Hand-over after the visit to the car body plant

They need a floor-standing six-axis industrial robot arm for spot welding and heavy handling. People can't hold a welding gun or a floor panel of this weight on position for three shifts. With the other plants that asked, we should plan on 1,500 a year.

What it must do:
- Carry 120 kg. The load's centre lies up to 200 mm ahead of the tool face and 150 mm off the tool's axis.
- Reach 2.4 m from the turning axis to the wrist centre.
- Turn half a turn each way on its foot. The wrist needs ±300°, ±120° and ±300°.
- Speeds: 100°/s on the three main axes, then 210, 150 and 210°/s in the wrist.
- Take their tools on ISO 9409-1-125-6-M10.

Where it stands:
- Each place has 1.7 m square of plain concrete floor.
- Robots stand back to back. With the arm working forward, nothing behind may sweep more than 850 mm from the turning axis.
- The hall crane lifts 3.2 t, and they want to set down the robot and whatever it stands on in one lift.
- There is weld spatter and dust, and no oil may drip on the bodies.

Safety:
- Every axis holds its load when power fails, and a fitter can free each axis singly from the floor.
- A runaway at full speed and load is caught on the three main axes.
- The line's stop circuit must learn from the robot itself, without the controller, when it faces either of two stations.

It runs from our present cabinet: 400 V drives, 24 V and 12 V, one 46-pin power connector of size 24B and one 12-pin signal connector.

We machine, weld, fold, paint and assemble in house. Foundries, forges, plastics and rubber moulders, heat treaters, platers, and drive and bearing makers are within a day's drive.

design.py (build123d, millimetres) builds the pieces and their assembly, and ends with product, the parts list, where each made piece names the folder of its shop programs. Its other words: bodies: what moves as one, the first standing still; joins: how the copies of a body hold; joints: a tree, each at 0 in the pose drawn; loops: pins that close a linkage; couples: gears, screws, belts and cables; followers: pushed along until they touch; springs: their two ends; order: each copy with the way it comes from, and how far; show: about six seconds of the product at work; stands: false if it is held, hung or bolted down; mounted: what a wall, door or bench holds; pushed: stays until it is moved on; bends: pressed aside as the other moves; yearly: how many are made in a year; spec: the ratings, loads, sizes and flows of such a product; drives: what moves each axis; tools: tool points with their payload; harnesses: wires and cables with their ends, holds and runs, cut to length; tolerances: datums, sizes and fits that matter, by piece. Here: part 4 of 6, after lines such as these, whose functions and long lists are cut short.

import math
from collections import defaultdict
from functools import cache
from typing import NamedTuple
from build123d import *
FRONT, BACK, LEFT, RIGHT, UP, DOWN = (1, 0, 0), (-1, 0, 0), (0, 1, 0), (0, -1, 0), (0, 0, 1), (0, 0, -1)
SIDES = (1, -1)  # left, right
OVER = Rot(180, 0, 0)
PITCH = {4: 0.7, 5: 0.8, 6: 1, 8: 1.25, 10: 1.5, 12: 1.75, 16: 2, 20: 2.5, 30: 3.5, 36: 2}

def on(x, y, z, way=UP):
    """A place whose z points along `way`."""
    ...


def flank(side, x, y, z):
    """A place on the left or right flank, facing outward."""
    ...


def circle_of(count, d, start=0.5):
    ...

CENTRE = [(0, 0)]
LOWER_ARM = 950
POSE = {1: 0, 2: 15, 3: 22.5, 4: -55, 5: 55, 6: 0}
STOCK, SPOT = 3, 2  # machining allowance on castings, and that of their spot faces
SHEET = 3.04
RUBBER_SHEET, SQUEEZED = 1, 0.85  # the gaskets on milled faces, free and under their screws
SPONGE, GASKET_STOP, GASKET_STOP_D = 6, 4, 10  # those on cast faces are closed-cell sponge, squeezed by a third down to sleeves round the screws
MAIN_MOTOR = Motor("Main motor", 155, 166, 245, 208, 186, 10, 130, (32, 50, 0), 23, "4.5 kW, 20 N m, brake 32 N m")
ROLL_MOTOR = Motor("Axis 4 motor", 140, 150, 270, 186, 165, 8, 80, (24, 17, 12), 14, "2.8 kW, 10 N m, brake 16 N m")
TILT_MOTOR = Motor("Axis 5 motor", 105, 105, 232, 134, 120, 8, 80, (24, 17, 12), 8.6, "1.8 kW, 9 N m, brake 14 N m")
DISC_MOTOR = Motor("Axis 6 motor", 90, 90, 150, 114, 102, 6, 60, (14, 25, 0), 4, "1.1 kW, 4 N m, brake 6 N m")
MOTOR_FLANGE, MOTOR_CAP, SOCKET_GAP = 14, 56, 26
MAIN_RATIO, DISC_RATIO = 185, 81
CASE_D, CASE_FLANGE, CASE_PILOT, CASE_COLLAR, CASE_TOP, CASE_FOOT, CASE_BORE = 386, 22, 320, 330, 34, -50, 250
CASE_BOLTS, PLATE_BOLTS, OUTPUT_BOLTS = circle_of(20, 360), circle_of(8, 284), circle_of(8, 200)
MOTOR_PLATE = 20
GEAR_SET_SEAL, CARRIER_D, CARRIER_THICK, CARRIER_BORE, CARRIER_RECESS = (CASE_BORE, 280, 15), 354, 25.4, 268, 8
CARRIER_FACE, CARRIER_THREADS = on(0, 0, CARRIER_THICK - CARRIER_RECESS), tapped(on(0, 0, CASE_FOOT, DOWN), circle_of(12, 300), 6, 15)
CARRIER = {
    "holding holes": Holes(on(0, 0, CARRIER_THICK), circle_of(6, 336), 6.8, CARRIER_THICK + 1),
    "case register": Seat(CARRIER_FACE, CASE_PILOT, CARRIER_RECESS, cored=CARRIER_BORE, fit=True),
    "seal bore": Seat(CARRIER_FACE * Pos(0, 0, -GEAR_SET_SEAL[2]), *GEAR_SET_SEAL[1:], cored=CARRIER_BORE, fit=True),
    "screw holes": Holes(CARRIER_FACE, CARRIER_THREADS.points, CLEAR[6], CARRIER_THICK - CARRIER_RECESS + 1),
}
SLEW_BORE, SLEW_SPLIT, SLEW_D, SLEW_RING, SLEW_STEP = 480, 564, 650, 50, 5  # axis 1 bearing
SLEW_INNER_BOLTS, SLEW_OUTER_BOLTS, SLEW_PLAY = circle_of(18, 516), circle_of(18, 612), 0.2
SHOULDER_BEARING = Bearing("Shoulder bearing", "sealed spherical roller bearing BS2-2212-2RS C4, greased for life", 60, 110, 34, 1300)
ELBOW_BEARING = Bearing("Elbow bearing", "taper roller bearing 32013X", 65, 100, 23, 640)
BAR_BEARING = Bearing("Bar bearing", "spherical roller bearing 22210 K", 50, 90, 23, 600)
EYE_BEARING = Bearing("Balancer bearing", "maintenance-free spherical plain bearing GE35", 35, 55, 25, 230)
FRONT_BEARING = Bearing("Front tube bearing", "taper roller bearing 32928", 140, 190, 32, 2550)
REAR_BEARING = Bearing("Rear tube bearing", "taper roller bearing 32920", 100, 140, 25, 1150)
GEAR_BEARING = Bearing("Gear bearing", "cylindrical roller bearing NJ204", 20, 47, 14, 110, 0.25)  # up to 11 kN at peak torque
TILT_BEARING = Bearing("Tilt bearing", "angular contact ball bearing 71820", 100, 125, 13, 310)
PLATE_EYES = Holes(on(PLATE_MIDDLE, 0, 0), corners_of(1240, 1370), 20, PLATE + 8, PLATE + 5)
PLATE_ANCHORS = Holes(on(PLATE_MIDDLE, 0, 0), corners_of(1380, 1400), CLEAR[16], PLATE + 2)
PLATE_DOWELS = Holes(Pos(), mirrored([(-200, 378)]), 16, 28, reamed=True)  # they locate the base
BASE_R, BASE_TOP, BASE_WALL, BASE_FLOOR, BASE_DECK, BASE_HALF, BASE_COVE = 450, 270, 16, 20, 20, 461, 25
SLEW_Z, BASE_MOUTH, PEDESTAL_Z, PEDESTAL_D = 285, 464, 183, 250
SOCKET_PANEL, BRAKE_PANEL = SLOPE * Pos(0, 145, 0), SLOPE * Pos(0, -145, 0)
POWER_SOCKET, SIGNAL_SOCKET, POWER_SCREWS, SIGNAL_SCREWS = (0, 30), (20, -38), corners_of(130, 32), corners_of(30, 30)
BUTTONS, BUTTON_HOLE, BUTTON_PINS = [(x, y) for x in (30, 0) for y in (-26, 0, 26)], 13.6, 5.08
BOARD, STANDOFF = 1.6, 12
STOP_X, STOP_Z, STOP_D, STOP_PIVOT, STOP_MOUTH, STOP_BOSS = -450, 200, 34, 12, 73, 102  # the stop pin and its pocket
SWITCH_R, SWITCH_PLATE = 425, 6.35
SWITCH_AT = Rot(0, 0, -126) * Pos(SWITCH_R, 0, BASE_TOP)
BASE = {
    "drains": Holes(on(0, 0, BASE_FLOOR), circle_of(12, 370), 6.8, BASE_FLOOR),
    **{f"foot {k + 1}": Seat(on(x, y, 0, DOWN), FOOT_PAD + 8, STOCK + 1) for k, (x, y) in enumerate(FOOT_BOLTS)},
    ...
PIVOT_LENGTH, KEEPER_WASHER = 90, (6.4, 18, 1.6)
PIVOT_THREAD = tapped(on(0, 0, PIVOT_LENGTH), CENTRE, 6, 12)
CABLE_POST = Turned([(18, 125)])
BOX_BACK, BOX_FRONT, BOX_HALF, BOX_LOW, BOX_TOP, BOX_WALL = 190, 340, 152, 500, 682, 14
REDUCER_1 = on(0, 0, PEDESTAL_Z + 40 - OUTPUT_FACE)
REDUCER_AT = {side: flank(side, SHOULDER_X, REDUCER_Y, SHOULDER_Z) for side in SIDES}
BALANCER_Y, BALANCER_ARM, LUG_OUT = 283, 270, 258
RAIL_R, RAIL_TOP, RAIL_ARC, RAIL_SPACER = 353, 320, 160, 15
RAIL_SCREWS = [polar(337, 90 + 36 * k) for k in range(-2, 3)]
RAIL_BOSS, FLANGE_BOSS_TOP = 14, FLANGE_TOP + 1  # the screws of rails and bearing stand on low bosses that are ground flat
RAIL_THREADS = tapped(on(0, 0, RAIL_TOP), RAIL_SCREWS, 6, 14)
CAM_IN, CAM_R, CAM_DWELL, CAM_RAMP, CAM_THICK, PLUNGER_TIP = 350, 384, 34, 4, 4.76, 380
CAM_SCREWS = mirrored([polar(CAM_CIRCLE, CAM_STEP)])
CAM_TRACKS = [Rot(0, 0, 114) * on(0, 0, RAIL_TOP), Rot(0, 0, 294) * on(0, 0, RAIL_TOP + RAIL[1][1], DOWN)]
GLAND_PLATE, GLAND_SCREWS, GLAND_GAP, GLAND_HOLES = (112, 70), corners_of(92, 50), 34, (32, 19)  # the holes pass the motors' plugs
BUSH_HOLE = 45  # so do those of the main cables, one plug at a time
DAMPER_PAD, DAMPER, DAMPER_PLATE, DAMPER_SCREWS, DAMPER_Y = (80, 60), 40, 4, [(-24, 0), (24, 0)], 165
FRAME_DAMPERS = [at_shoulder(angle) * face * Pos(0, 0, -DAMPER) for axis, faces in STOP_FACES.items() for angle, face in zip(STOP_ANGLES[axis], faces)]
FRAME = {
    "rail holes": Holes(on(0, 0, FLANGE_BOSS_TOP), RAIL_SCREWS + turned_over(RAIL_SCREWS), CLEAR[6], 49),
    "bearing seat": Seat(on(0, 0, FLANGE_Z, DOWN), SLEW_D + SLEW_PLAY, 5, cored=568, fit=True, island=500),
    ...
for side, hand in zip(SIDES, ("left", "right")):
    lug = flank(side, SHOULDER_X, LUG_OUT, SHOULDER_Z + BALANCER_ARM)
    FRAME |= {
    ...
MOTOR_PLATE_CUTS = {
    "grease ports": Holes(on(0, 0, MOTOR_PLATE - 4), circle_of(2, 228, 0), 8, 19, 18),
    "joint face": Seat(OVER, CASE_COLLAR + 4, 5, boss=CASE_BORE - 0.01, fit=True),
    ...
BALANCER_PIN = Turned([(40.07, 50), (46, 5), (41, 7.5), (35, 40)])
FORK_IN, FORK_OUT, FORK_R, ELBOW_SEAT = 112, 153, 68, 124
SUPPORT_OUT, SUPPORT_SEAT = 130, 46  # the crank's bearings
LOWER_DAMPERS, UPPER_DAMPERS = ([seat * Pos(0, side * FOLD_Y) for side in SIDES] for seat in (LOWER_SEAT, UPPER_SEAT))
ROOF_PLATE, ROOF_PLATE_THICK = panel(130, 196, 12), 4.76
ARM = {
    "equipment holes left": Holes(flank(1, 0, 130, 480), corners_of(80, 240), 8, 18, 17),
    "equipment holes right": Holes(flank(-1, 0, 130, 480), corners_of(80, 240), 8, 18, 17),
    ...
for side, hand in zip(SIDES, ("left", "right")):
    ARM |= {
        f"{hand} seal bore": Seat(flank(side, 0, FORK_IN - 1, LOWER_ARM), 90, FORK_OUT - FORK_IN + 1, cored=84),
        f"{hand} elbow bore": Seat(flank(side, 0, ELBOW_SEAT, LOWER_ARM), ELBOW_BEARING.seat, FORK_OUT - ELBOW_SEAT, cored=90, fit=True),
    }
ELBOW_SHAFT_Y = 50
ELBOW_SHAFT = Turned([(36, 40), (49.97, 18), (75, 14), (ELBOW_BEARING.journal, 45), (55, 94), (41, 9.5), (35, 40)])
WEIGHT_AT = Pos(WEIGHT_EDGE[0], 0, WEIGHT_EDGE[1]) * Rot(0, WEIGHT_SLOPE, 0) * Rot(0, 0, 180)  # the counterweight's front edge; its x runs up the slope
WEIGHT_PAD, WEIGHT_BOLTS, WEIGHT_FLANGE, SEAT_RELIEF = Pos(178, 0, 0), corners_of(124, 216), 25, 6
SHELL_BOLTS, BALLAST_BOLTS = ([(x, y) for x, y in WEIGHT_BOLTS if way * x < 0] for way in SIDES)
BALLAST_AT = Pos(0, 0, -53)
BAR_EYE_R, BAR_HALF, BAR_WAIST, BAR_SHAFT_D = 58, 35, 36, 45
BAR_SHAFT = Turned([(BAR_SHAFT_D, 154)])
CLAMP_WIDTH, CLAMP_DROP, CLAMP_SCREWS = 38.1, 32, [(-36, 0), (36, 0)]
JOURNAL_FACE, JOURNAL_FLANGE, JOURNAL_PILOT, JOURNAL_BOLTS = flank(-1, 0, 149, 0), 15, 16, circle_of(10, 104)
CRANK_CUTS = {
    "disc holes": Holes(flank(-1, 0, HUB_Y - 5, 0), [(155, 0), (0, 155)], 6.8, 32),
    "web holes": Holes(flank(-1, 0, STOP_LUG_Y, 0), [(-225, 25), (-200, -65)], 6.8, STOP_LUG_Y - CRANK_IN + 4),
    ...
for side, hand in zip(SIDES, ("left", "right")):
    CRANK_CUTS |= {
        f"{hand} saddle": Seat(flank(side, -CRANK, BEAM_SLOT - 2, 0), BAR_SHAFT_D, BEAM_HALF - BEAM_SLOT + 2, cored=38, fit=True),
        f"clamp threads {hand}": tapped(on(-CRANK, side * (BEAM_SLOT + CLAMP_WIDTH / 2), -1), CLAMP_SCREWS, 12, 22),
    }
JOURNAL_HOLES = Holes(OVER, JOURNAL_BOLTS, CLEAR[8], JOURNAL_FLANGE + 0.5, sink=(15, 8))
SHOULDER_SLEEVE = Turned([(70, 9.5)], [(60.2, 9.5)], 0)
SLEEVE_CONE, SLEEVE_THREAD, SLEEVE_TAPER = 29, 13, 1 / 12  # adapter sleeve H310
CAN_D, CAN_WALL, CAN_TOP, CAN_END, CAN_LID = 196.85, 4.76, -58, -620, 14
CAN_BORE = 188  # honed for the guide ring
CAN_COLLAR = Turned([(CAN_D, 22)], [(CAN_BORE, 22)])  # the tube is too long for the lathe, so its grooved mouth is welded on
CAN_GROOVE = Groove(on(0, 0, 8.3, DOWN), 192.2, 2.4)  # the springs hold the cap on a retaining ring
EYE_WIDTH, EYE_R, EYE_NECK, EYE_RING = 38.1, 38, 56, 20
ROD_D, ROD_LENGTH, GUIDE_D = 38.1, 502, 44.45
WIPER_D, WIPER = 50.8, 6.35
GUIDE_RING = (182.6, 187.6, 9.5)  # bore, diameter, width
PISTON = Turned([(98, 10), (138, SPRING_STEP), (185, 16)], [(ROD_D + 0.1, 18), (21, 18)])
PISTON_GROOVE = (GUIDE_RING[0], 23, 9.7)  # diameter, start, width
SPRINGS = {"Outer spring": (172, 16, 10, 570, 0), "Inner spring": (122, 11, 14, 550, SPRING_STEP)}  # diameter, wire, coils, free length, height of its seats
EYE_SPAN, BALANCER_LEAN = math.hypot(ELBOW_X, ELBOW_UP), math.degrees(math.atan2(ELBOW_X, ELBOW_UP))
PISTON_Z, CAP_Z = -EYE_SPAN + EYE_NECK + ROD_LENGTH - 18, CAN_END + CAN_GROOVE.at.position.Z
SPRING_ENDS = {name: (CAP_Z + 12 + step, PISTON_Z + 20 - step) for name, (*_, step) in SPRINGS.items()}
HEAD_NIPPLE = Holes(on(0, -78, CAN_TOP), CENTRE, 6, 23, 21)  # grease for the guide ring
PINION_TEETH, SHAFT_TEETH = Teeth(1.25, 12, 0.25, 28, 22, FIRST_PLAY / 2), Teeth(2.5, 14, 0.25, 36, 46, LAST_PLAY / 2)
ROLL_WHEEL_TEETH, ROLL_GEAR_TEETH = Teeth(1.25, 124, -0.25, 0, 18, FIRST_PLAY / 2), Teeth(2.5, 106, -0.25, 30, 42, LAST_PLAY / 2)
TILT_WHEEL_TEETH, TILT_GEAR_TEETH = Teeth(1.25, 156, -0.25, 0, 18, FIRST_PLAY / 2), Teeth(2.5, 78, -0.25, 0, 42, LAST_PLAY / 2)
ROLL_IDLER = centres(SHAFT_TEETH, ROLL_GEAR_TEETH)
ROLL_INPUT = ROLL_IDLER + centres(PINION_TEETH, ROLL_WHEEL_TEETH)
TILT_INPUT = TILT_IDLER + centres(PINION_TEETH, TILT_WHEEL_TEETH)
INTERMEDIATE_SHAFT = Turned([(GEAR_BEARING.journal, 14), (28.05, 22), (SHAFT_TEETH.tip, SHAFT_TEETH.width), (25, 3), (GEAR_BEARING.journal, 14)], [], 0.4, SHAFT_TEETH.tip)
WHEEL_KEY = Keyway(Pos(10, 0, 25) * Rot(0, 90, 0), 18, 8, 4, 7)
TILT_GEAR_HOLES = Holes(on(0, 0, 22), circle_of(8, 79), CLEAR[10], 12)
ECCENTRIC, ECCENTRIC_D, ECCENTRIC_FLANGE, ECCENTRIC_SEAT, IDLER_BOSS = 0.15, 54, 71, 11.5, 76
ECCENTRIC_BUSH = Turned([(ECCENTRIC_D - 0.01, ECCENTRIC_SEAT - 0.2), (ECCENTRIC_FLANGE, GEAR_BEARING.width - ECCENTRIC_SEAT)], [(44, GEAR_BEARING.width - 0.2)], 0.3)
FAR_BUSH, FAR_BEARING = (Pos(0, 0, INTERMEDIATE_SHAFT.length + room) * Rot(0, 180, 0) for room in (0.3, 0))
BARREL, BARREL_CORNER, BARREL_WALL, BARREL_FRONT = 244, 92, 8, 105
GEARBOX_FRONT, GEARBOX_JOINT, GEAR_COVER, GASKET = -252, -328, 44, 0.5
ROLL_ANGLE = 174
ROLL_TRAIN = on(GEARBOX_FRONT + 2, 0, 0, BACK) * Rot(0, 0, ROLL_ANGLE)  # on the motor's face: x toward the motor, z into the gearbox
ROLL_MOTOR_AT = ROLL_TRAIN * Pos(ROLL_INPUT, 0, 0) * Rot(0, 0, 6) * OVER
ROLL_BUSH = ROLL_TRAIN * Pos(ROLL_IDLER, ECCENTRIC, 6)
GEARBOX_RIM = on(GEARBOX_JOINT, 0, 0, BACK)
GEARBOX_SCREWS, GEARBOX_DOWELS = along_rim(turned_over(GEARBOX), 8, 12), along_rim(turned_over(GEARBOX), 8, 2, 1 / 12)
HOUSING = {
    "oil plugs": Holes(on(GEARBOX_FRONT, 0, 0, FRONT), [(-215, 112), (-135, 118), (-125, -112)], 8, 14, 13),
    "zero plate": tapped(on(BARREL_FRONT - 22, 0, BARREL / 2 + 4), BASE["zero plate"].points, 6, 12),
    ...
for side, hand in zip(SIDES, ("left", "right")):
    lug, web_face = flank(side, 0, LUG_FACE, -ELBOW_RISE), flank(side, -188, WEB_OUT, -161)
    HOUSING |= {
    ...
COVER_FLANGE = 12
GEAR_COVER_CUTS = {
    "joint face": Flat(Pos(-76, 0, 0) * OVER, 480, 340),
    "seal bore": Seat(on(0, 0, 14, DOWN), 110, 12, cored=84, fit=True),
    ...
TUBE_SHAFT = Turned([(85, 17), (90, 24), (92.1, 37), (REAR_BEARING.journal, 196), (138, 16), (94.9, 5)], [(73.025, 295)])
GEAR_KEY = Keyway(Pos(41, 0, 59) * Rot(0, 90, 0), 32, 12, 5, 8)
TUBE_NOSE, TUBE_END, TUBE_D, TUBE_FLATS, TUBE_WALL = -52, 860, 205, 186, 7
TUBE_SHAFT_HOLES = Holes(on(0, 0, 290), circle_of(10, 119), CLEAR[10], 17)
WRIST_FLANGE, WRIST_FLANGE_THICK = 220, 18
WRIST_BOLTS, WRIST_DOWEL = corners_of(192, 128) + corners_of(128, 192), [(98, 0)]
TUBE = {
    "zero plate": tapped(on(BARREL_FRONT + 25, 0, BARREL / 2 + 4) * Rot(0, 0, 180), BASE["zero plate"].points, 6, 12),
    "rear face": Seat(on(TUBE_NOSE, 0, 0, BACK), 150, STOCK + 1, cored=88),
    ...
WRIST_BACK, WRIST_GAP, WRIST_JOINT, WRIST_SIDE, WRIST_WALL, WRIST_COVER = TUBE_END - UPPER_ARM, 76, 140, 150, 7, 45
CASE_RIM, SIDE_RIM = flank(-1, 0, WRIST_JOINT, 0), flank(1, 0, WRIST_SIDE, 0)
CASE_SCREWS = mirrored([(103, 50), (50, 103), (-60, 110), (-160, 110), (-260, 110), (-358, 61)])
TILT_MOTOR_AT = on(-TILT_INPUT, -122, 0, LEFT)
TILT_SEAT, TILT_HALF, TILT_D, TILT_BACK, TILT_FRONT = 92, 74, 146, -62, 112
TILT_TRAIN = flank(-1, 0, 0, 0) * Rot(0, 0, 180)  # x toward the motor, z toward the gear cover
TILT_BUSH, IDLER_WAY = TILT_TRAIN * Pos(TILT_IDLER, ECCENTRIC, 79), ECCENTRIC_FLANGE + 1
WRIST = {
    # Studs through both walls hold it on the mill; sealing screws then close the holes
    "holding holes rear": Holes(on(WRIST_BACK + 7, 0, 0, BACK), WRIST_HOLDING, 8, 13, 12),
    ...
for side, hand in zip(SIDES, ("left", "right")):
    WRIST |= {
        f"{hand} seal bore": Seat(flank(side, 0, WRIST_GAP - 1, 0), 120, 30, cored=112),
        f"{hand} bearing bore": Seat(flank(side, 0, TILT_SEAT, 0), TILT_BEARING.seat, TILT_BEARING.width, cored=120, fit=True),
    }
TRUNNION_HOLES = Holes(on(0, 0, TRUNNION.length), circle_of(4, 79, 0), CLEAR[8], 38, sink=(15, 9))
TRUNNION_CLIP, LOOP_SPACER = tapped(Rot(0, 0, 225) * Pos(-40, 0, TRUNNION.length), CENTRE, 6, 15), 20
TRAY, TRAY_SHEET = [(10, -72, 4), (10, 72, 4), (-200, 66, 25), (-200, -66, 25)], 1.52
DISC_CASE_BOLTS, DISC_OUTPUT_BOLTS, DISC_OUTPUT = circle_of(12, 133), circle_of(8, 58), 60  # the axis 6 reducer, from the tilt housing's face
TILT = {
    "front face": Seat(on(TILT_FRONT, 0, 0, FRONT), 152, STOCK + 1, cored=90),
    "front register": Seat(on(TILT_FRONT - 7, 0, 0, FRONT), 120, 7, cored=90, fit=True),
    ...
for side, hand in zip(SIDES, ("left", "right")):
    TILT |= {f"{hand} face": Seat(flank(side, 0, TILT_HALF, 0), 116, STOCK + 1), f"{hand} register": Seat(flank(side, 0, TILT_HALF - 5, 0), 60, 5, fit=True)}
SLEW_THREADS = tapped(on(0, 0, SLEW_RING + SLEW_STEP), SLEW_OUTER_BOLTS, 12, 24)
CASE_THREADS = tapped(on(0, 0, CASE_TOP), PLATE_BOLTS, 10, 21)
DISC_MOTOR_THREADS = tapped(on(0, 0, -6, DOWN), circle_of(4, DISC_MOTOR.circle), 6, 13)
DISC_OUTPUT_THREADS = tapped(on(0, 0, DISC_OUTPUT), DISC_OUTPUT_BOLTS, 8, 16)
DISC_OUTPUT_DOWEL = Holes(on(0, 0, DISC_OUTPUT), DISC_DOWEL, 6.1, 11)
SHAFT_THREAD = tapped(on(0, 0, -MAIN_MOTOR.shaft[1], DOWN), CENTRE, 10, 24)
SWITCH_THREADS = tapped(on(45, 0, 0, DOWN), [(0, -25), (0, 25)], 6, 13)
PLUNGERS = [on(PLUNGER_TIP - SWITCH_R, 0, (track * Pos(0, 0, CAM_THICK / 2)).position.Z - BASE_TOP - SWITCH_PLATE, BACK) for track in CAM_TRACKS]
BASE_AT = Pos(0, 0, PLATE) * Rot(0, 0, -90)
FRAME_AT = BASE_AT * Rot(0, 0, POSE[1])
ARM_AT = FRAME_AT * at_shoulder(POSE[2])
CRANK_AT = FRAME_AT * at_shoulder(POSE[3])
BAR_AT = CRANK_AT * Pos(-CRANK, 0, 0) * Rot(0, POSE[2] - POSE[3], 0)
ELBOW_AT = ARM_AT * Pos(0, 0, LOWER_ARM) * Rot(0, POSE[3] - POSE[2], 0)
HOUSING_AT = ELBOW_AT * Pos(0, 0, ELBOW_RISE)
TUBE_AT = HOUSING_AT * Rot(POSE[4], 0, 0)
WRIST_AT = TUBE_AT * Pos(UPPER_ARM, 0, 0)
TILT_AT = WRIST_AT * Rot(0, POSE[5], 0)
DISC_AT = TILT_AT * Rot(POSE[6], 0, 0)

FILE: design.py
# ---------------------------------------------------------------- parts list

ORANGE, STEEL, BLACK, RUBBER = "#e8621c paint", "steel", "blackened steel", "black rubber"
DUCTILE, GREY, S235, C45, ALLOY, GEAR_STEEL = "ductile iron", "cast iron", "mild steel S235", "steel C45", "alloy steel 42CrMo4", "case-hardening steel 16MnCr5"
pieces, placed, bodies, joins = {}, defaultdict(list), defaultdict(list), []


def made(material, finish, *names):
    for name in names:
        pieces[name] = {"folder": name.lower().replace(" ", "_"), "material": material, "finish": finish}


def bought(name, sold_as, material, finish, grams, threads=()):
    pieces[name] = {"bought": sold_as, "material": material, "finish": finish, "grams": grams, **({"threads": list(threads)} if threads else {})}


def way_of(at, axis=UP):
    return [round(v, 6) for v in (at * Pos(*axis)).position - at.position]


def spot(at, *shift):
    return [round(v, 4) for v in (at * Pos(*shift)).position]


def thread(male, d, pitch, z0, z1):
    return {"male": male, "d": d, "pitch": pitch, "from": [0, 0, z0], "to": [0, 0, z1]}


def threads_of(*cuts):
    return [{"male": False, "d": c.d, "pitch": PITCH[c.d], "from": spot(at), "to": spot(at, 0, 0, -c.thread)} for c in cuts for at in c.places()]


made(DUCTILE, ORANGE, "Base", "Frame", "Lower arm", "Crank", "Parallel bar", "Upper arm housing", "Arm tube", "Wrist housing", "Tilt housing")
made(GREY, ORANGE, "Counterweight", "Motor plate")
made("cast steel", ORANGE, "Balancer head")
made("aluminium A356", ORANGE, "Gearbox cover", "Wrist cover")
made(S235, "#8d8884 paint", "Floor plate front", "Floor plate rear")
made(S235, ORANGE, "Socket panel", "Brake panel", "Zero plate", "Motor cover", "Box cover", "Gland plate", "Hatch", "Wrist side cover", "Tilt cover", "Bar clamp", "Rod eye", "Balancer tube", "Balancer collar", "Balancer cap", "Ballast")
made(S235, ORANGE, "Seal carrier", "Flank plate")
made(S235, "black paint", "Roof plate")
made(S235, "zinc steel", "Switch plate", "Switch cam", "Cable post", "Loop tray")
made(C45, STEEL, "Coupling disc", "Piston", "Elbow spacer", "Elbow shim", "Shoulder sleeve", "Trunnion", "Tube shim", "Eccentric bush")
made(C45, "chrome", "Piston rod")
made(ALLOY, STEEL, "Crank journal", "Tube shaft", "Tool disc", "Gear trunnion", "Seal ring")
made(ALLOY, ORANGE, "Elbow shaft", "Balancer pin", "Bar shaft", "Stop pin")
made(ALLOY, STEEL, "Axis 4 wheel", "Axis 4 gear", "Axis 5 wheel", "Axis 5 gear")
made(GEAR_STEEL, STEEL, "Motor pinion", "Intermediate shaft")
made("brass C260", "brass", "Tilt shim")
made("aluminium 6063-T6", "aluminium", "Cam rail")
made("spring steel", BLACK, *SPRINGS)
made("ABS", "#ddd6b4 plastic", "Cable cover")
made("card", "card", "Gearbox gasket", "Wrist gasket")  # oil-proof gasket paper
made("rubber NBR", RUBBER, "Side gasket", "Tilt gasket")
made("foam", RUBBER, "Panel gasket", "Box gasket")  # closed-cell CR sponge
made("FR4", "green", "Measurement board", "Brake release board")

ELBOW_THREADS = [thread(True, 36, 2, 0, 36), thread(True, 65, 2, 100, 117), thread(True, 35, 1.5, 247, ELBOW_SHAFT.length)]
PIN_THREADS, TUBE_SHAFT_THREADS = [thread(True, 35, 1.5, 89, BALANCER_PIN.length)], [thread(True, 90, 2, 17, 37.5)]
pieces["Elbow shaft"]["threads"] = ELBOW_THREADS
pieces["Upper arm housing"]["threads"] = threads_of(HOUSING["left shaft thread"], HOUSING["right shaft thread"])

# Each motor, reducer and bearing is bought whole, and its mass is shared among its parts
for motor in (MAIN_MOTOR, ROLL_MOTOR, TILT_MOTOR, DISC_MOTOR):
    for part, finish, share in (("stator", ORANGE, 0.62), ("rotor", STEEL, 0.23), ("brake", BLACK, 0.1), ("resolver", "copper", 0.02), ("cap", ORANGE, 0.03)):
        bought(f"{motor.name} {part}", f"brushless AC servo motor with resolver and PTC thermistor, 400 V, {motor.rating}", "steel", finish, round(1000 * share * motor.kg))
pieces["Main motor rotor"]["threads"] = threads_of(SHAFT_THREAD)
MAIN_REDUCER, DISC_REDUCER = f"cycloidal reducer size 320 with output bearing, {MAIN_RATIO}:1, 3100 N m", f"cycloidal reducer size 30 with output bearing, {DISC_RATIO}:1, 330 N m"
GEAR_SET = f"cycloidal gear set size 320 without output bearing, {MAIN_RATIO}:1, 3100 N m"  # the slewing ring alone carries axis 1
REDUCERS = {1: "Axis 1 reducer", 2: "Reducer", 3: "Reducer"}
for name, sold_as, *threads in ((REDUCERS[1], GEAR_SET, CASE_THREADS, CARRIER_THREADS), (REDUCERS[2], MAIN_REDUCER, CASE_THREADS)):
    bought(f"{name} case", sold_as, "steel", ORANGE, 25000, threads_of(*threads))
    bought(f"{name} output", sold_as, "steel", BLACK, 32000)
    bought(f"{name} pinion", sold_as, "steel", STEEL, 500)
bought("Disc reducer case", DISC_REDUCER, "steel", BLACK, 3000, threads_of(DISC_MOTOR_THREADS))
bought("Disc reducer output", DISC_REDUCER, "steel", STEEL, 2700, threads_of(DISC_OUTPUT_THREADS))
bought("Disc reducer pinion", DISC_REDUCER, "steel", STEEL, 80)
SLEWING_RING = f"sealed crossed roller bearing, bolted, {SLEW_BORE} x {SLEW_D} x {SLEW_RING + SLEW_STEP}"
bought("Slewing inner ring", SLEWING_RING, "bearing steel 100Cr6", BLACK, 26000)
bought("Slewing outer ring", SLEWING_RING, "bearing steel 100Cr6", BLACK, 30000, threads_of(SLEW_THREADS))
for b in (SHOULDER_BEARING, ELBOW_BEARING, BAR_BEARING, EYE_BEARING, FRONT_BEARING, REAR_BEARING, GEAR_BEARING, TILT_BEARING):
    for ring, share in (("inner", b.inner_share), ("outer", 1 - b.inner_share)):
        bought(f"{b.name} {ring} ring", f"{b.kind}, {b.bore} x {b.outer} x {b.width}", "bearing steel 100Cr6", "ground steel", b.grams * share)
SEALS = {"Axis 1 seal": GEAR_SET_SEAL, "Elbow seal": (75, 90, 8), "Bar seal": (45, 90, 10), "Front tube seal": (160, 190, 15), "Rear tube seal": (85, 110, 12), "Tilt seal": (100, 120, 12)}
for name, (bore, d, width) in SEALS.items():
    bought(name, f"rotary shaft seal {bore} x {d} x {width}, type A, nbr", "rubber NBR", RUBBER, round(d * width / 20))
LOCK_NUTS = {"Balancer nut": (35, 52, 8), "Elbow nut": (65, 85, 12), "Tube shaft nut": (90, 120, 16), "Sleeve nut": (50, 70, 11)}
for (name, (bore, d, width)), pitch, grams in zip(LOCK_NUTS.items(), (1.5, 2, 2, 1.5), (60, 200, 560, 140)):
    bought(name, f"self-locking bearing lock nut KM{bore // 5}, M{bore}x{pitch}", "steel", ORANGE, grams, [thread(False, bore, pitch, 0, width)])
CLIPS = {"Loop clip": 30, "Large P-clip": 28, "Middle P-clip": 21, "Small P-clip": 17, "Thin P-clip": 11, "Lead P-clip": 6}
for name, d in CLIPS.items():
    bought(name, f"P-clip {d} mm, band 16 wide, rubber-lined steel, M6", "steel", "zinc steel", d + 5)
BUSHES = {"Large cable bush": (28, BUSH_HOLE, 14), "Middle cable bush": (21, BUSH_HOLE, 12), "Small cable bush": (17, 35, 8),
          "Power cable bush": (12, GLAND_HOLES[0], 6), "Signal cable bush": (6, GLAND_HOLES[1], 6)}
for name, (bore, hole, _) in BUSHES.items():
    bought(name, f"split strain relief grommet, cable {bore}, hole {hole}", "rubber NBR", RUBBER, hole // 3)
bought("Foot bolt", "hexagon bolt ISO 4014 M30x150, 8.8", "steel", "zinc steel", 1050, [thread(True, 30, 3.5, -78, -150)])
bought("Sealing screw", "socket head sealing screw M8x10 with an NBR ring under its head", "steel", ORANGE, 10, [thread(True, 8, 1.25, 0, -10)])
bought("Foot washer", "washer ISO 7089 M30", "steel", "zinc steel", 54)
bought("Keeper washer", "large washer ISO 7093 M6", "steel", "zinc steel", 3)
bought("Floor anchor", "concrete anchor bolt M16", "steel", "zinc steel", 110)
bought("Eye bolt", "eye bolt DIN580 M20, 1200 kg, steel C15E, zinc-plated", "steel", "zinc steel", 450, [thread(True, 20, 2.5, 0, -30)])
bought("Adapter sleeve", "adapter sleeve H310", "steel", STEEL, 150, [thread(True, 50, 1.5, 0, SLEEVE_THREAD)])
bought("Bar snap ring", "internal circlip DIN 472 90x3", "spring steel", BLACK, 30)
bought("Balancer circlip", "internal circlip DIN 472 55x2", "spring steel", BLACK, 8)
bought("Balancer washer", "support washer DIN 988 35x45x2.5", "steel", STEEL, 12)
bought("Grease shield", "grease sealing disc for bearing 32013X", "steel", ORANGE, 17)
bought("Guide bush", "sintered bronze bush 38.1 x 44.45 x 31.75", "sintered bronze", "bronze", 80)
bought("Guide ring", f"split piston guide ring {GUIDE_RING[1]} x {GUIDE_RING[0]} x {GUIDE_RING[2]}, bronze-filled PTFE", "PTFE", "brown plastic", 42)
bought("Rod wiper", f"rod wiper {ROD_D} x {WIPER_D} x {WIPER}, nbr in a steel case", "rubber NBR", RUBBER, 12)
bought("Can retaining ring", f"internal retaining ring for a {CAN_BORE} bore, 2.3 thick", "spring steel", BLACK, 72)
bought("Grease nipple", "cone-head grease nipple with a short M6 thread", "steel", "zinc steel", 3, [thread(True, 6, 1, 0, -5.5)])
KEYS = {"Wheel key": WHEEL_KEY, "Gear key": GEAR_KEY}
for name, key in KEYS.items():
    bought(name, f"parallel key DIN 6885 A {key.width} x {key.height} x {key.length}", C45, STEEL, round(key.width * key.height * key.length / 140))
SLEEVES = {"Rail spacer": (6.4, 12, RAIL_SPACER), "Loop spacer": (6.4, 12, LOOP_SPACER), "Gasket stop": (6.4, GASKET_STOP_D, GASKET_STOP)}
for name, (bore, d, length) in SLEEVES.items():
    bought(name, f"spacer sleeve {bore} x {d} x {length}", "steel", "zinc steel", round((d * d - bore * bore) * length / 162, 1))
bought("Damper", f"polyurethane buffer {DAMPER_PAD[0]} x {DAMPER_PAD[1]} x {DAMPER} on a steel plate, 90 Shore A", "TPE", RUBBER, 330)  # cast polyurethane
bought("Stop bellows", f"rubber bellows {STOP_D} / {STOP_MOUTH}", "rubber NBR", RUBBER, 25)
bought("Board standoff", "hexagon standoff M4x12, male and female", "brass", "brass", 4, [thread(True, 4, 0.7, 0, -8), thread(False, 4, 0.7, STANDOFF, 2)])
bought("Power socket", "heavy-duty connector size 24B, 46 pins and a leading earth contact, 500 V 16 A, bulkhead housing with screen clamps", "aluminium", "aluminium", 320)
bought("Signal socket", "circular flange socket, 12 pins and a screen tag", "zinc", BLACK, 45)
bought("Bulkhead coupler", "M12 power bulkhead feed-through, 5 + PE, 630 V 12 A, IP67, sealing thread M20x1.5", "brass", "nickel", 45, [thread(True, 20, 1.5, 0, -BOX_WALL)])
BUTTON = "sealed panel push button IP67, momentary, 28 V 4 A (2 A inductive), with board pins, panel seal and nut"
bought("Brake button", BUTTON, "PA6", "black plastic", 5, [thread(True, BUTTON_HOLE, 0.75, 0, STANDOFF + SHEET)])
bought("Button nut", BUTTON, "brass", "nickel", 1.6, [thread(False, BUTTON_HOLE, 0.75, 0, 2.5)])
LIMIT_SWITCH = "multiple limit switch, 2 plungers with 2 positively opening contacts each, switches at 2 of 6 mm, with M12 socket"
bought("Position switch", LIMIT_SWITCH, "aluminium", "light grey paint", 680, threads_of(SWITCH_THREADS))
bought("Switch plunger", LIMIT_SWITCH, "steel", STEEL, 20)
bought("Backup battery", "lithium primary battery pack 7.2 V with fuse and lead", "PVC", "blue plastic", 110)
bought("Stop pivot", f"hardened pull dowel ISO 8735 {STOP_PIVOT} x {PIVOT_LENGTH} with an M6 thread", "steel", STEEL, 76, threads_of(PIVOT_THREAD))
pieces |= {"Dowel": {"bought": "ISO2338 6x20"}, "Foot dowel": {"bought": "ISO2338 16x50"},
           "Set screw": {"bought": "ISO4026 M8x20"}, "Earth screw": {"bought": "ISO4762 M6x12"},
           "Rod stud": {"bought": "ROD M20x55"}, "Post stud": {"bought": "ROD M10x30"}, "Washer": {"bought": "ISO7089 M6"}, "Nut": {"bought": "ISO4032 M4"}}

# ---------------------------------------------------------------- order of assembly
# Cap screws are class 12.9, painted over or zinc-flake coated. Screws and studs go in with thread lock, but for those of the earth wires and the ABS cover.
# Each rotor is propped at its tail while its pinion is pressed home, which spares the motor's bearings.
# Metal joints and through threads of the oil and grease rooms are closed with liquid sealant.


def last(piece):
    return f"{piece}-{len(placed[piece])}"


def put(body, piece, *places, way=UP, travel=80, **join):
    """Places copies of a piece, which come from `way` in their own frame. A keyword names a join and the copy that it is to."""
    names = []
    for at in places:
        placed[piece].append(at)
        names.append(last(piece))
        joins.extend([last(piece), other, kind] for kind, other in join.items())
    bodies[body] += names
    return {"put": names, "from": way_of(places[0], way), "travel": travel}


def together(*steps):
    return {**steps[0], "put": [name for step in steps for name in step["put"]]}


def one_by_one(step):
    return [{**step, "put": [name]} for name in step["put"]]


def by_path(step, link, *moves):
    """The same step along several straight moves, from its place outward."""
    return {"put": step["put"], "path": [way_of(link, move) for move in moves]}


def group(name, steps, way, travel):
    return [{"group": name, "steps": steps}, {"put": [f"@{name}"], "from": way, "travel": travel}]


def screws(body, d, length, at, points=CENTRE, lift=0.0, travel=0):
    name = f"Screw M{d}x{length}"
    pieces[name] = {"bought": f"ISO4762 M{d}x{length}", "finish": "zinc steel" if (d, length) in ((12, 60), (6, 70)) or d == 4 else ORANGE}
    return put(body, name, *(at * Pos(x, y, lift) for x, y in points), travel=travel or length + 3)


def plugged(body, link, holes, travel=15):
    return put(body, "Sealing screw", *(link * at for at in holes.places()), travel=travel)


def screwed(body, piece, link, holes, length, grip=SHEET, travel=60):
    """A plate or clip on a pattern of tapped holes."""
    return [put(body, piece, link * holes.at, travel=travel), screws(body, holes.d, length, link * holes.at, holes.points, grip)]


def sealed(body, piece, gasket, link, holes, length):
    """A sheet cover on its rubber gasket."""
    return [put(body, gasket, link * holes.at, travel=60), *screwed(body, piece, link, holes._replace(at=holes.at * Pos(0, 0, SQUEEZED)), length)]


def sponge(body, gasket, link, holes):
    """A sponge gasket with the sleeves that its cover stops on."""
    return [put(body, gasket, link * holes.at, travel=60), put(body, "Gasket stop", *(link * at for at in holes.places()), travel=20)]


def earth_stud(body, at, travel=30):
    return [put(body, "Washer", at, travel=travel), put(body, "Earth screw", at * Pos(0, 0, 1.6), travel=travel)]


def clip(body, piece, at, length=12):
    return [put(body, piece, at, travel=30), screws(body, 6, length, at, lift=2)]


def dampers(body, link, seats):
    return [step for at in seats for step in (put(body, "Damper", link * at, travel=20), screws(body, 8, 16, link * at, DAMPER_SCREWS, DAMPER_PLATE, DAMPER + 15))]


def bearing(size, at, outer_body, inner_body, seat=None, shaft=None, way=UP, travel=80):
    """Both rings; `seat` and `shaft` name the copies that they are pressed into and onto."""
    return together(put(outer_body, f"{size.name} outer ring", at, way=way, travel=travel, **({"press": seat} if seat else {})),
                    put(inner_body, f"{size.name} inner ring", at, **({"press": shaft} if shaft else {})))


motor_at = {}


def servo(axis, motor, body, at):
    motor_at[axis] = at
    return together(*(put(f"rotor {axis}" if part == "rotor" else body, f"{motor.name} {part}", at) for part in ("stator", "rotor", "brake", "resolver", "cap")))


def reducer(axis, at, output_body, turn, way=UP):
    return together(put("frame", f"{REDUCERS[axis]} case", at, way=way, travel=160), put(output_body, f"{REDUCERS[axis]} output", at * Rot(0, 0, turn)))


def main_drive(axis, at, output_body, turn, depth):
    """Output screws, motor plate, and the motor with its pinion, `depth` down in the frame."""
    plate, rotor = at * Pos(0, 0, CASE_TOP), f"rotor {axis}"
    face = plate * Pos(0, 0, MOTOR_PLATE) * Rot(0, 0, turn)
    plate_step = put("frame", "Motor plate", plate, travel=depth)
    if axis == 1:  # it comes from behind, beside the dampers' bracket
        plate_step = by_path(plate_step, FRAME_AT, (0, 0, depth - 8), (0, 35, 0), (-600, 0, 0))
    return [screws(output_body, 16, 100, placed[f"{REDUCERS[axis]} output"][-1], OUTPUT_BOLTS, travel=depth + 130),
            plate_step, *one_by_one(screws("frame", 10, 30, plate, PLATE_BOLTS, 12, depth + 10)),
            plugged("frame", plate, MOTOR_PLATE_CUTS["grease ports"], depth),
            *group(f"motor {axis}", [servo(axis, MAIN_MOTOR, "frame", face), put(rotor, f"{REDUCERS[axis]} pinion", face, way=DOWN, press=last("Main motor rotor")),
                                    screws(rotor, 10, 40, face * OVER, lift=MAIN_MOTOR.shaft[1] + 20)], way_of(at), depth + 50),
            *one_by_one(screws("frame", 10, 30, face, circle_of(4, MAIN_MOTOR.circle), MOTOR_FLANGE, depth))]


def wrist_drive(axis, motor, body, at, pinion, travel, screw):
    """The motor of a spur gear train, with its pinion pressed in."""
    steps = [servo(axis, motor, body, at), put(f"rotor {axis}", "Motor pinion", pinion * Pos(0, 0, -8), press=f"{motor.name} rotor-1")]
    return [*group(f"motor {axis}", steps, way_of(at), travel), screws(body, 8, screw, at, circle_of(4, motor.circle), MOTOR_FLANGE)]


def in_mesh(turn, wheel, pinion):
    """How far a pinion is turned when its wheel's tooth stands `turn` past the line of centres."""
    return (180 - turn * wheel.count) / pinion.count


def idler_bearing(body, seat, at):
    """The outer ring of an intermediate shaft's bearing in its eccentric bush, which is screwed down in the middle of its range."""
    flange = seat * Pos(0, 0, GEAR_BEARING.width)
    steps = [put(body, "Eccentric bush", flange * Pos(0, 0, -ECCENTRIC_BUSH.length)),
             put(body, "Gear bearing outer ring", at, press=last("Eccentric bush"))]
    return [*group(last("Eccentric bush").lower(), steps, way_of(seat), 110), screws(body, 4, 10, flange, HOUSING["index threads"].points)]


def idler(axis, at, way):
    """The intermediate shaft with its keyed wheel and both inner rings, all pressed on at the bench; it then slides into the rollers by hand."""
    body = f"idler {axis}"
    return group(body, [put(body, "Intermediate shaft", at), put(body, "Wheel key", at * WHEEL_KEY.at),
                        put(body, f"Axis {axis} wheel", at * Pos(0, 0, 16), way=DOWN, press=last("Intermediate shaft")),
                        *(put(body, "Gear bearing inner ring", ring, way=DOWN, travel=30, press=last("Intermediate shaft")) for ring in (at, at * FAR_BEARING))], way, 120)


def bar_clamps(body, link, cuts, shaft):
    steps = []
    for hand in ("left", "right"):
        seat = link * cuts[f"clamp threads {hand}"].at
        steps += [put(body, "Bar clamp", seat * Pos(0, -CLAMP_WIDTH / 2, 1) * Rot(-90, 0, 0), way=RIGHT, clamp=shaft), screws(body, 12, 50, seat, CLAMP_SCREWS, CLAMP_DROP + 1)]
    return steps


# Floor plate and base
LOOP_START, ENTRY_CLIP = BASE_AT * BASE["clip"].at * Rot(0, 0, 180), BASE_AT * BASE["clip at the entry"].at * Rot(0, 0, 195)
brake_panel, socket_panel = (BASE_AT * at * Pos(0, 0, GASKET_STOP) for at in (BRAKE_PANEL, SOCKET_PANEL))
BRAKE_BOARD_AT = brake_panel * Pos(0, 0, -STANDOFF - BOARD)
POWER_AT, SIGNAL_AT = (socket_panel * Pos(*p, SHEET) for p in (POWER_SOCKET, SIGNAL_SOCKET))
STOP_AT = BASE_AT * Pos(STOP_X, 0, STOP_Z)
order = [
    put("base", "Floor plate front", BASE_AT),
    put("base", "Floor plate rear", BASE_AT, weld="Floor plate front-1"),
    put("base", "Eye bolt", *(BASE_AT * at * Rot(0, 0, 70) for at in PLATE_EYES.places())),
    put("base", "Floor anchor", *(BASE_AT * at for at in PLATE_ANCHORS.places())),
    put("base", "Foot dowel", *(BASE_AT * at for at in PLATE_DOWELS.places(-27)), press="Floor plate rear-1"),
    put("base", "Base", BASE_AT),
    put("base", "Foot washer", *(BASE_AT * at for at in BASE["foot holes"].places()), travel=200),
    put("base", "Foot bolt", *(BASE_AT * at for at in BASE["foot holes"].places(4)), travel=200),
    put("base", "Coupling disc", BASE_AT * Pos(0, 0, PEDESTAL_Z - 5), travel=150),
    screws("base", 16, 45, BASE_AT * BASE["hub threads"].at, OUTPUT_BOLTS, 23),
    *(by_path(put("base", piece, at), at, (0, 0, 20), (40, 0, 0), (0, 0, 300)) for piece, at in (("Loop clip", LOOP_START), ("Large P-clip", ENTRY_CLIP))),
    *(screws("base", 6, 12, at, lift=2, travel=300) for at in (LOOP_START, ENTRY_CLIP)),
    *earth_stud("base", BASE_AT * BASE["earth"].at, 300),
    # The slewing ring is clocked true to the coupling disc before its screws are tightened
    together(put("base", "Slewing inner ring", BASE_AT * Pos(0, 0, SLEW_Z)), put("frame", "Slewing outer ring", FRAME_AT * Pos(0, 0, SLEW_Z))),
    screws("base", 12, 60, BASE_AT * Pos(0, 0, SLEW_Z), SLEW_INNER_BOLTS, SLEW_RING - 13),
    put("stop pin", "Stop pin", STOP_AT * Pos(0, 0, -STOP_D / 2)),
    put("base", "Stop pivot", BASE_AT * BASE["stop pivot"].at * Pos(0, 0, -PIVOT_LENGTH - 1), travel=110, press="Base-1"),
    *screwed("base", "Keeper washer", BASE_AT, BASE["stop keeper"], 12, KEEPER_WASHER[2]),
    put("base", "Stop bellows", BASE_AT * on(STOP_X, 0, BASE_TOP), travel=130, press="Base-1"),
    *screwed("base", "Zero plate", BASE_AT, BASE["zero plate"], 12),
    put("base", "Signal cable bush", BASE_AT * BASE["switch lead"].places()[0], press="Base-1"),
]

# Axis 1
post_places = [FRAME_AT * at for name in ("loop post", "floor posts") for at in FRAME[name].places()]

LOOP_END, LEFT_POST, RIGHT_POST = (at * Pos(0, 0, CABLE_POST.length) * Rot(0, 0, turn) for at, turn in zip(post_places, (0, 90, 220)))
BOX_BUSHES = [FRAME_AT * at for at in FRAME["box grommets"].places()]
COUPLERS = [FRAME_AT * at * OVER for at in FRAME["box couplers"].places(-BOX_WALL)]
switch = BASE_AT * SWITCH_AT * Pos(0, 0, SWITCH_PLATE)
carrier = FRAME_AT * REDUCER_1 * Pos(0, 0, CASE_FOOT) * CARRIER_FACE.inverse()
frame_steps = [
    put("frame", "Frame", FRAME_AT),
    reducer(1, FRAME_AT * REDUCER_1, "base", -POSE[1], DOWN),
    screws("frame", 12, 40, FRAME_AT * REDUCER_1 * OVER, CASE_BOLTS),
    *group("seal carrier", [put("frame", "Seal carrier", carrier), put("frame", "Axis 1 seal", carrier * CARRIER["seal bore"].at, press="Seal carrier-1")], DOWN, 60),
    screws("frame", 6, 30, carrier * OVER, CARRIER_THREADS.points),
    put("frame", "Post stud", post_places[0] * Pos(0, 0, 15)), put("frame", "Cable post", post_places[0]), *clip("frame", "Loop clip", LOOP_END),
    put("frame", "Large cable bush", FRAME_AT * FRAME["floor bush"].at, press="Frame-1"),
    put("frame", "Middle cable bush", FRAME_AT * FRAME["roof bush"].at, press="Frame-1"),
    put("frame", "Signal cable bush", *BOX_BUSHES, press="Frame-1"), put("frame", "Bulkhead coupler", *COUPLERS, travel=30),
    *earth_stud("frame", FRAME_AT * FRAME["floor earth"].at), *earth_stud("frame", FRAME_AT * FRAME["box earth"].at),
]
for side, hand, track in zip(SIDES, ("left", "right"), CAM_TRACKS):
    rail = FRAME_AT * Rot(0, 0, 90 - 90 * side)
    frame_steps += [
        put("frame", "Rail spacer", *(rail * at for at in RAIL_THREADS.places()), way=DOWN), put("frame", "Cam rail", rail, way=DOWN),
        screws("frame", 6, 70, rail, RAIL_SCREWS, FLANGE_BOSS_TOP), put("frame", "Switch cam", FRAME_AT * track), screws("frame", 6, 16, FRAME_AT * track, CAM_SCREWS, CAM_THICK),
        put("frame", "Balancer pin", FRAME_AT * FRAME[f"{hand} lug face"].at * Pos(0, 0, -50), press="Frame-1"),
    ]
order += [
    *group("frame", frame_steps, UP, 250),
    *main_drive(1, FRAME_AT * REDUCER_1 * Rot(0, 0, -45), "base", -90, 215),  # the plugs face rearward and to the left, clear of the crank
    *one_by_one(screws("frame", 12, 60, FRAME_AT, SLEW_OUTER_BOLTS, FLANGE_BOSS_TOP)),  # now that the gear set has centred the frame
    put("frame", "Post stud", *(at * Pos(0, 0, 15) for at in post_places[1:]), travel=190), put("frame", "Cable post", *post_places[1:]),
    *clip("frame", "Large P-clip", LEFT_POST), *clip("frame", "Lead P-clip", RIGHT_POST),
    *group("position switch", [put("base", "Switch plate", BASE_AT * SWITCH_AT),
                               together(put("base", "Position switch", switch), *(put(f"plunger {k}", "Switch plunger", switch * at) for k, at in enumerate(PLUNGERS, 1))),
                               screws("base", 6, 16, BASE_AT * SWITCH_AT * SWITCH_THREADS.at, SWITCH_THREADS.points)], way_of(BASE_AT * SWITCH_AT, FRONT), 150),
    screws("base", 6, 16, BASE_AT * SWITCH_AT, BASE["switch"].points, SWITCH_PLATE),
    *dampers("frame", FRAME_AT, FRAME_DAMPERS),
]

# Axes 2 and 3
support = ARM_AT * flank(-1, 0, SUPPORT_SEAT, 0)
support_pitch = SHOULDER_BEARING.width + SHOULDER_SLEEVE.length
journal = CRANK_AT * JOURNAL_FACE * Pos(0, 0, JOURNAL_FLANGE)
crank_steps = [put("crank", "Crank", CRANK_AT), put("crank", "Crank journal", journal * OVER, way=DOWN, travel=140, press="Crank-1"),
               screws("crank", 8, 20, journal, JOURNAL_BOLTS, -JOURNAL_HOLES.sink[1])]
for k in (1, 0):
    at = support * Pos(0, 0, k * support_pitch)
    crank_steps += [put("crank", "Shoulder sleeve", at * Pos(0, 0, SHOULDER_BEARING.width), way=DOWN, travel=100),
                    bearing(SHOULDER_BEARING, at, "lower arm", "crank", None, "Crank journal-1", DOWN, 100)]
arm_steps = [
    put("lower arm", "Lower arm", ARM_AT),
    put("lower arm", "Middle cable bush", ARM_AT * ARM["floor bush"].at, press="Lower arm-1"),
    put("lower arm", "Middle cable bush", ARM_AT * ARM["roof bush"].at, press="Lower arm-1"),
    *dampers("lower arm", ARM_AT, LOWER_DAMPERS + UPPER_DAMPERS),
    *screwed("lower arm", "Roof plate", ARM_AT, ARM["roof plate"], 16, ROOF_PLATE_THICK, 220), *screwed("lower arm", "Flank plate", ARM_AT, ARM["flank plate"], 12),
    *earth_stud("lower arm", ARM_AT * ARM["earth"].at),
    *group("crank", crank_steps, way_of(support), 120),
]
order += group("lower arm", arm_steps, way_of(FRAME_AT * Rot(0, -35, 0)), 700)
for axis, side, hand, link in ((2, 1, "left", "lower arm"), (3, -1, "right", "crank")):
    seat, glands = FRAME_AT * REDUCER_AT[side], FRAME_AT * FRAME[f"gland plate {hand}"].at * Rot(0, 0, 90 + 90 * side)
    order += [
        reducer(axis, seat, link, side * POSE[axis]), screws("frame", 12, 40, seat, CASE_BOLTS, CASE_FLANGE),
        *main_drive(axis, seat, link, 90 + 90 * side, 60),
        put("frame", "Gland plate", glands), screws("frame", 8, 16, glands, GLAND_SCREWS, SHEET),
        put("frame", "Power cable bush", glands * Pos(-GLAND_GAP / 2, 0, SHEET), press=last("Gland plate")),
        put("frame", "Signal cable bush", glands * Pos(GLAND_GAP / 2, 0, SHEET), press=last("Gland plate")),
    ]
order += screwed("frame", "Zero plate", FRAME_AT, FRAME["zero plate"], 12)

# Parallel bar
bar_steps = [put("bar", "Parallel bar", BAR_AT)]
for z, link in ((0, "crank"), (LOWER_ARM, "upper arm")):
    eye = BAR_AT * on(0, 0, z, LEFT)
    face = eye * Pos(0, 0, BAR_BEARING.width / 2)
    bar_steps += [
        bearing(BAR_BEARING, eye * Pos(0, 0, -BAR_BEARING.width / 2), "bar", link, "Parallel bar-1"),
        put("bar", "Bar snap ring", face, snap="Parallel bar-1"),
        *group(f"{link} bar shaft", [put(link, "Bar shaft", eye * Pos(0, 0, -BAR_SHAFT.length / 2)),
                                    put(link, "Adapter sleeve", face, clamp=last("Bar shaft"), press=last("Bar bearing inner ring"), travel=110)], way_of(eye, DOWN), 130),
        # The nut draws the sleeve tight on its shaft and sets the bearing's clearance, with the eye still open
        put(link, "Sleeve nut", face),
        *(put("bar", "Bar seal", BAR_AT * flank(side, 0, BAR_HALF, z) * OVER, way=DOWN, press="Parallel bar-1") for side in SIDES),
    ]
order += [*group("parallel bar", bar_steps, way_of(CRANK_AT), 200), *bar_clamps("crank", CRANK_AT, CRANK_CUTS, "Bar shaft-1")]

# Axis 4
train, cover = HOUSING_AT * ROLL_TRAIN, HOUSING_AT * GEARBOX_RIM * Pos(0, 0, GASKET)
ROLL_IDLER_AT = train * Pos(ROLL_IDLER, 0, 6)
BELLY_CLIP, TAIL_CLIP = HOUSING_AT * HOUSING["belly clip"].at * Rot(0, 0, -90), cover * GEAR_COVER_CUTS["clip"].at * Pos(0, 0, RAIL_SPACER)
tube_shaft = TUBE_AT * on(TUBE_NOSE + 5 - TUBE_SHAFT.length, 0, 0, FRONT)
forward, gear_turn = way_of(HOUSING_AT, FRONT), -POSE[4] - ROLL_ANGLE
idler_turn = in_mesh(gear_turn, ROLL_GEAR_TEETH, SHAFT_TEETH)
order += group("upper arm", [
    put("upper arm", "Upper arm housing", HOUSING_AT),
    bearing(FRONT_BEARING, HOUSING_AT * HOUSING["front bearing bore"].at, "upper arm", "tube", "Upper arm housing-1", "Arm tube-1"),
    put("upper arm", "Front tube seal", HOUSING_AT * on(BARREL_FRONT - 2, 0, 0, BACK), way=DOWN, press="Upper arm housing-1"),
    *group("tube", [put("tube", "Arm tube", TUBE_AT), put("tube", "Seal ring", TUBE_AT * TUBE["rear ring seat"].at, travel=170, press="Arm tube-1"),
                    put("tube", "Tube shaft", tube_shaft, way=DOWN), screws("tube", 10, 30, TUBE_AT * TUBE["rear threads"].at, TUBE_SHAFT_HOLES.points, 16)], forward, 480),
    bearing(REAR_BEARING, HOUSING_AT * HOUSING["rear bearing bore"].at, "upper arm", "tube", "Upper arm housing-1", "Tube shaft-1", travel=130),
    *idler_bearing("upper arm", HOUSING_AT * ROLL_BUSH, ROLL_IDLER_AT),
    *idler(4, ROLL_IDLER_AT * Rot(0, 0, idler_turn), way_of(train)),
    put("tube", "Tube shim", train * Pos(0, 0, 12), travel=110),
    put("tube", "Gear key", tube_shaft * GEAR_KEY.at, travel=20),
    put("tube", "Axis 4 gear", train * Pos(0, 0, 14) * Rot(0, 0, gear_turn), travel=110, press="Tube shaft-1"),  # warmed to 150 C, below its temper
    put("tube", "Tube shaft nut", train * Pos(0, 0, 55)),
    plugged("upper arm", HOUSING_AT, HOUSING["oil plugs"]),
    *wrist_drive(4, ROLL_MOTOR, "upper arm", HOUSING_AT * ROLL_MOTOR_AT, train * Pos(ROLL_INPUT, 0, 0) * Rot(0, 0, in_mesh(idler_turn, ROLL_WHEEL_TEETH, PINION_TEETH)), 80, 25),
    put("upper arm", "Dowel", *(HOUSING_AT * at for at in HOUSING["rear dowels"].places(-10.5)), press="Upper arm housing-1"),
    put("upper arm", "Gearbox gasket", HOUSING_AT * GEARBOX_RIM),
    *group("gearbox cover", [put("upper arm", "Gearbox cover", cover), put("upper arm", "Rear tube seal", cover * GEAR_COVER_CUTS["seal bore"].at, press="Gearbox cover-1"),
                             *idler_bearing("upper arm", HOUSING_AT * ROLL_BUSH * FAR_BUSH, ROLL_IDLER_AT * FAR_BEARING)], way_of(train), 60),
    screws("upper arm", 6, 25, cover, GEARBOX_SCREWS, COVER_FLANGE),
    *clip("upper arm", "Middle P-clip", BELLY_CLIP), put("upper arm", "Rail spacer", TAIL_CLIP * Pos(0, 0, -RAIL_SPACER)), *clip("upper arm", "Small P-clip", TAIL_CLIP, 30),
    *screwed("upper arm", "Zero plate", HOUSING_AT, HOUSING["zero plate"], 12), *screwed("tube", "Zero plate", TUBE_AT, TUBE["zero plate"], 12),
], way_of(HOUSING_AT), 250)

# Elbow, left side first
for side, hand in zip(SIDES, ("left", "right")):
    pivot = ELBOW_AT * flank(side, 0, 0, 0)
    past = ELBOW_SEAT + ELBOW_BEARING.width
    order += [
        put("upper arm", "Elbow shaft", pivot * Pos(0, 0, ELBOW_SHAFT_Y), travel=120),
        put("upper arm", "Set screw", HOUSING_AT * HOUSING[f"set screw {hand}"].at * Pos(0, 0, -7.015), travel=30),
        put("lower arm", "Elbow seal", pivot * Pos(0, 0, FORK_IN + 1), travel=220, press="Lower arm-1"),
        *([put("upper arm", "Elbow shim", pivot * Pos(0, 0, ELBOW_SEAT - 2), travel=220)] if side > 0 else []),
        bearing(ELBOW_BEARING, pivot * Pos(0, 0, ELBOW_SEAT), "lower arm", "upper arm", "Lower arm-1", last("Elbow shaft"), travel=220),
        put("upper arm", "Grease shield", pivot * Pos(0, 0, past), travel=200),
        put("upper arm", "Elbow spacer", pivot * Pos(0, 0, past + 0.5), travel=200),
        put("upper arm", "Elbow nut", pivot * Pos(0, 0, past + 6), travel=200),
    ]

# Bar clamps and counterweight
order += bar_clamps("upper arm", HOUSING_AT, HOUSING, "Bar shaft-2")
weight = CRANK_AT * WEIGHT_AT
order += [put("crank", "Counterweight", weight, way=DOWN), screws("crank", 20, 60, weight * WEIGHT_PAD, SHELL_BOLTS, WEIGHT_FLANGE - SPOT),
          put("crank", "Ballast", weight * BALLAST_AT, way=DOWN, travel=120), screws("crank", 20, 110, weight * WEIGHT_PAD, BALLAST_BOLTS, WEIGHT_FLANGE - SPOT)]

# Balancers
balancer_at = {}
for k, (side, hand) in enumerate(zip(SIDES, ("left", "right")), 1):
    can, rod = f"{hand} balancer", f"{hand} rod"
    at = balancer_at[hand] = ELBOW_AT * Pos(0, side * BALANCER_Y, 0) * Rot(0, BALANCER_LEAN - POSE[3], 0) * Rot(0, 0, 90 - 90 * side)
    eyes = [(at * on(0, 0, 0, LEFT), can, "upper arm", f"Balancer head-{k}"), (at * on(0, 0, -EYE_SPAN, LEFT), rod, "frame", f"Rod eye-{k}")]
    rod_end, half = at * Pos(0, 0, EYE_NECK - EYE_SPAN), EYE_BEARING.width / 2
    mouth, cap = at * Pos(0, 0, CAN_END), at * Pos(0, 0, CAP_Z)
    steps = [
        put(can, "Balancer head", at),
        put(can, "Balancer tube", mouth * Pos(0, 0, CAN_COLLAR.length), way=DOWN, weld=last("Balancer head")),
        put(can, "Balancer collar", mouth, way=DOWN, weld=last("Balancer tube")),  # the can is welded and painted while it is empty
        put(can, "Grease nipple", at * HEAD_NIPPLE.at),
        *group(f"{hand} piston", [put(rod, "Piston rod", rod_end), put(rod, "Piston", at * Pos(0, 0, PISTON_Z)), screws(rod, 20, 60, at, lift=PISTON_Z + PISTON.length),
                                  put(rod, "Guide ring", at * Pos(0, 0, PISTON_Z + PISTON_GROOVE[1]), snap=last("Piston"))], way_of(at, DOWN), 600),
        *(put(can, name, at * Pos(0, 0, low), way=DOWN, travel=600) for name, (low, _) in SPRING_ENDS.items()),
        # A press pushes the cap in until its ring is fitted; a puller on the rod holds the springs down until the unit is on its pins
        *group(f"{hand} cap", [put(can, "Balancer cap", cap), put(can, "Guide bush", cap * Pos(0, 0, WIPER), press=last("Balancer cap")),
                               put(can, "Rod wiper", cap, way=DOWN, press=last("Balancer cap"))], way_of(at, DOWN), 120),
        put(can, "Can retaining ring", mouth * CAN_GROOVE.at, snap=last("Balancer collar")),
        put(rod, "Rod stud", rod_end * Pos(0, 0, 33), way=DOWN),
        put(rod, "Rod eye", eyes[1][0], way=LEFT),
    ]
    for eye, outer, inner, seat in eyes:
        steps += [bearing(EYE_BEARING, eye * Pos(0, 0, -half), outer, inner, seat), put(outer, "Balancer circlip", eye * Pos(0, 0, EYE_RING / 2), snap=seat)]
    order += group(can, steps, way_of(at, LEFT), 80)
    for eye, _, inner, _ in eyes:
        order += [put(inner, "Balancer washer", eye * Pos(0, 0, half)), put(inner, "Balancer nut", eye * Pos(0, 0, half + 2.5))]

# Wrist
train, cover = WRIST_AT * TILT_TRAIN, WRIST_AT * CASE_RIM * Pos(0, 0, GASKET)
TILT_IDLER_AT, idler_turn = WRIST_AT * TILT_BUSH * Pos(0, -ECCENTRIC, 0), in_mesh(-POSE[5], TILT_GEAR_TEETH, SHAFT_TEETH)
tray, TILT_CLIP = WRIST_AT * WRIST["clips"].at * Pos(0, 0, LOOP_SPACER), TILT_AT * flank(1, 0, TILT_HALF - 4, 0) * TRUNNION_CLIP.at * Pos(0, 0, LOOP_SPACER)
tray_screw, TRAY_CLIP = (tray * Pos(x, y, TRAY_SHEET) * Rot(0, 0, -90) for x, y in WRIST["clips"].points)
WRIST_BUSH = WRIST_AT * on(WRIST_BACK + 7, 0, 0, BACK)
hub, trunnion, nose = TILT_AT * flank(-1, 0, TILT_HALF - 4, 0), TILT_AT * flank(1, 0, TILT_HALF - 4, 0), on(TILT_FRONT, 0, 0, FRONT)
disc_motor = TILT_AT * nose * DISC_MOTOR_THREADS.at * Rot(0, 0, 90)
wrist_steps = [put("tube", "Wrist housing", WRIST_AT), put("tube", "Small cable bush", WRIST_BUSH, press="Wrist housing-1"),
               *(plugged("tube", WRIST_AT, WRIST[name]) for name in ("holding holes rear", "holding holes front", "plugged holes", "oil filler", "oil drain")),
               put("tube", "Dowel", *(WRIST_AT * at for at in WRIST["back dowel"].places(-10.5)), press="Wrist housing-1")]
wrist_steps += [put("tube", "Tilt seal", WRIST_AT * flank(side, 0, WRIST_GAP + 2, 0), press="Wrist housing-1") for side in SIDES]


def tilt_pivot(name, at, side):
    """A trunnion gets its bearing at the bench; a sleeve on the outer ring, clear of the trunnion's collar, then presses both into the housing."""
    seat = WRIST_AT * flank(side, 0, TILT_SEAT, 0)
    return group(name.lower(), [put("tilt", name, at), bearing(TILT_BEARING, seat, "tube", "tilt", "Wrist housing-1", last(name), way=DOWN)], way_of(at), 100)


order += group("wrist", [
    *wrist_steps,
    *group("tilt", [
        put("tilt", "Tilt housing", TILT_AT), *sealed("tilt", "Tilt cover", "Tilt gasket", TILT_AT, TILT["rear threads"], 12),
        *group("axis 6 drive", [
            together(put("tilt", "Disc reducer case", TILT_AT * nose), put("disc", "Disc reducer output", DISC_AT * nose)),
            *group("motor 6", [servo(6, DISC_MOTOR, "tilt", disc_motor), put("rotor 6", "Disc reducer pinion", disc_motor, way=DOWN, press="Axis 6 motor rotor-1")], way_of(disc_motor), 60),
            screws("tilt", 6, 25, disc_motor, DISC_MOTOR_THREADS.points, MOTOR_FLANGE)], way_of(TILT_AT, FRONT), 200),
        screws("tilt", 6, 25, TILT_AT * nose, DISC_CASE_BOLTS, 14),
        *group("tool disc", [put("disc", "Tool disc", DISC_AT * nose * Pos(0, 0, DISC_OUTPUT)),
                             put("disc", "Dowel", *(DISC_AT * nose * at for at in DISC_OUTPUT_DOWEL.places(-10)), way=DOWN, press="Tool disc-1")], way_of(DISC_AT * nose), 80),
        screws("disc", 8, 25, DISC_AT * nose, DISC_OUTPUT_BOLTS, DISC_OUTPUT + 11)], forward, 250),
    put("tilt", "Tilt shim", trunnion * Pos(0, 0, 4), travel=100), *tilt_pivot("Trunnion", trunnion, 1), screws("tilt", 8, 40, trunnion, TRUNNION_HOLES.points, 31),
    *idler_bearing("tube", WRIST_AT * TILT_BUSH, TILT_IDLER_AT),
    *tilt_pivot("Gear trunnion", hub, -1), put("tilt", "Axis 5 gear", hub * Pos(0, 0, 28), travel=100), screws("tilt", 10, 60, hub, TILT_GEAR_HOLES.points, 50),
    *idler(5, TILT_IDLER_AT * Pos(0, 0, INTERMEDIATE_SHAFT.length) * Rot(0, 0, idler_turn) * OVER, way_of(train)),
    *wrist_drive(5, TILT_MOTOR, "tube", WRIST_AT * TILT_MOTOR_AT * Rot(0, 0, -90), train * Pos(TILT_INPUT, 0, 122) * Rot(0, 0, in_mesh(idler_turn, TILT_WHEEL_TEETH, PINION_TEETH)), 330, 30),
    put("tube", "Dowel", *(WRIST_AT * at for at in WRIST["right dowels"].places(-10.5)), press="Wrist housing-1"),
    put("tube", "Wrist gasket", WRIST_AT * CASE_RIM),
    *group("wrist cover", [put("tube", "Wrist cover", cover), *idler_bearing("tube", WRIST_AT * TILT_BUSH * FAR_BUSH, TILT_IDLER_AT * FAR_BEARING)], way_of(train), 80),
    screws("tube", 6, 25, cover, CASE_SCREWS, COVER_FLANGE),
    put("tilt", "Loop spacer", TILT_CLIP * Pos(0, 0, -LOOP_SPACER)), *clip("tilt", "Thin P-clip", TILT_CLIP, 35),
], forward, 150)
order += one_by_one(screws("tube", 12, 40, WRIST_AT * WRIST["back threads"].at, WRIST_BOLTS, WRIST_FLANGE_THICK - SPOT))

# Boards, sockets and covers
MEASURING_BOARD_AT = FRAME_AT * FRAME["board"].at * Pos(0, 0, STANDOFF)
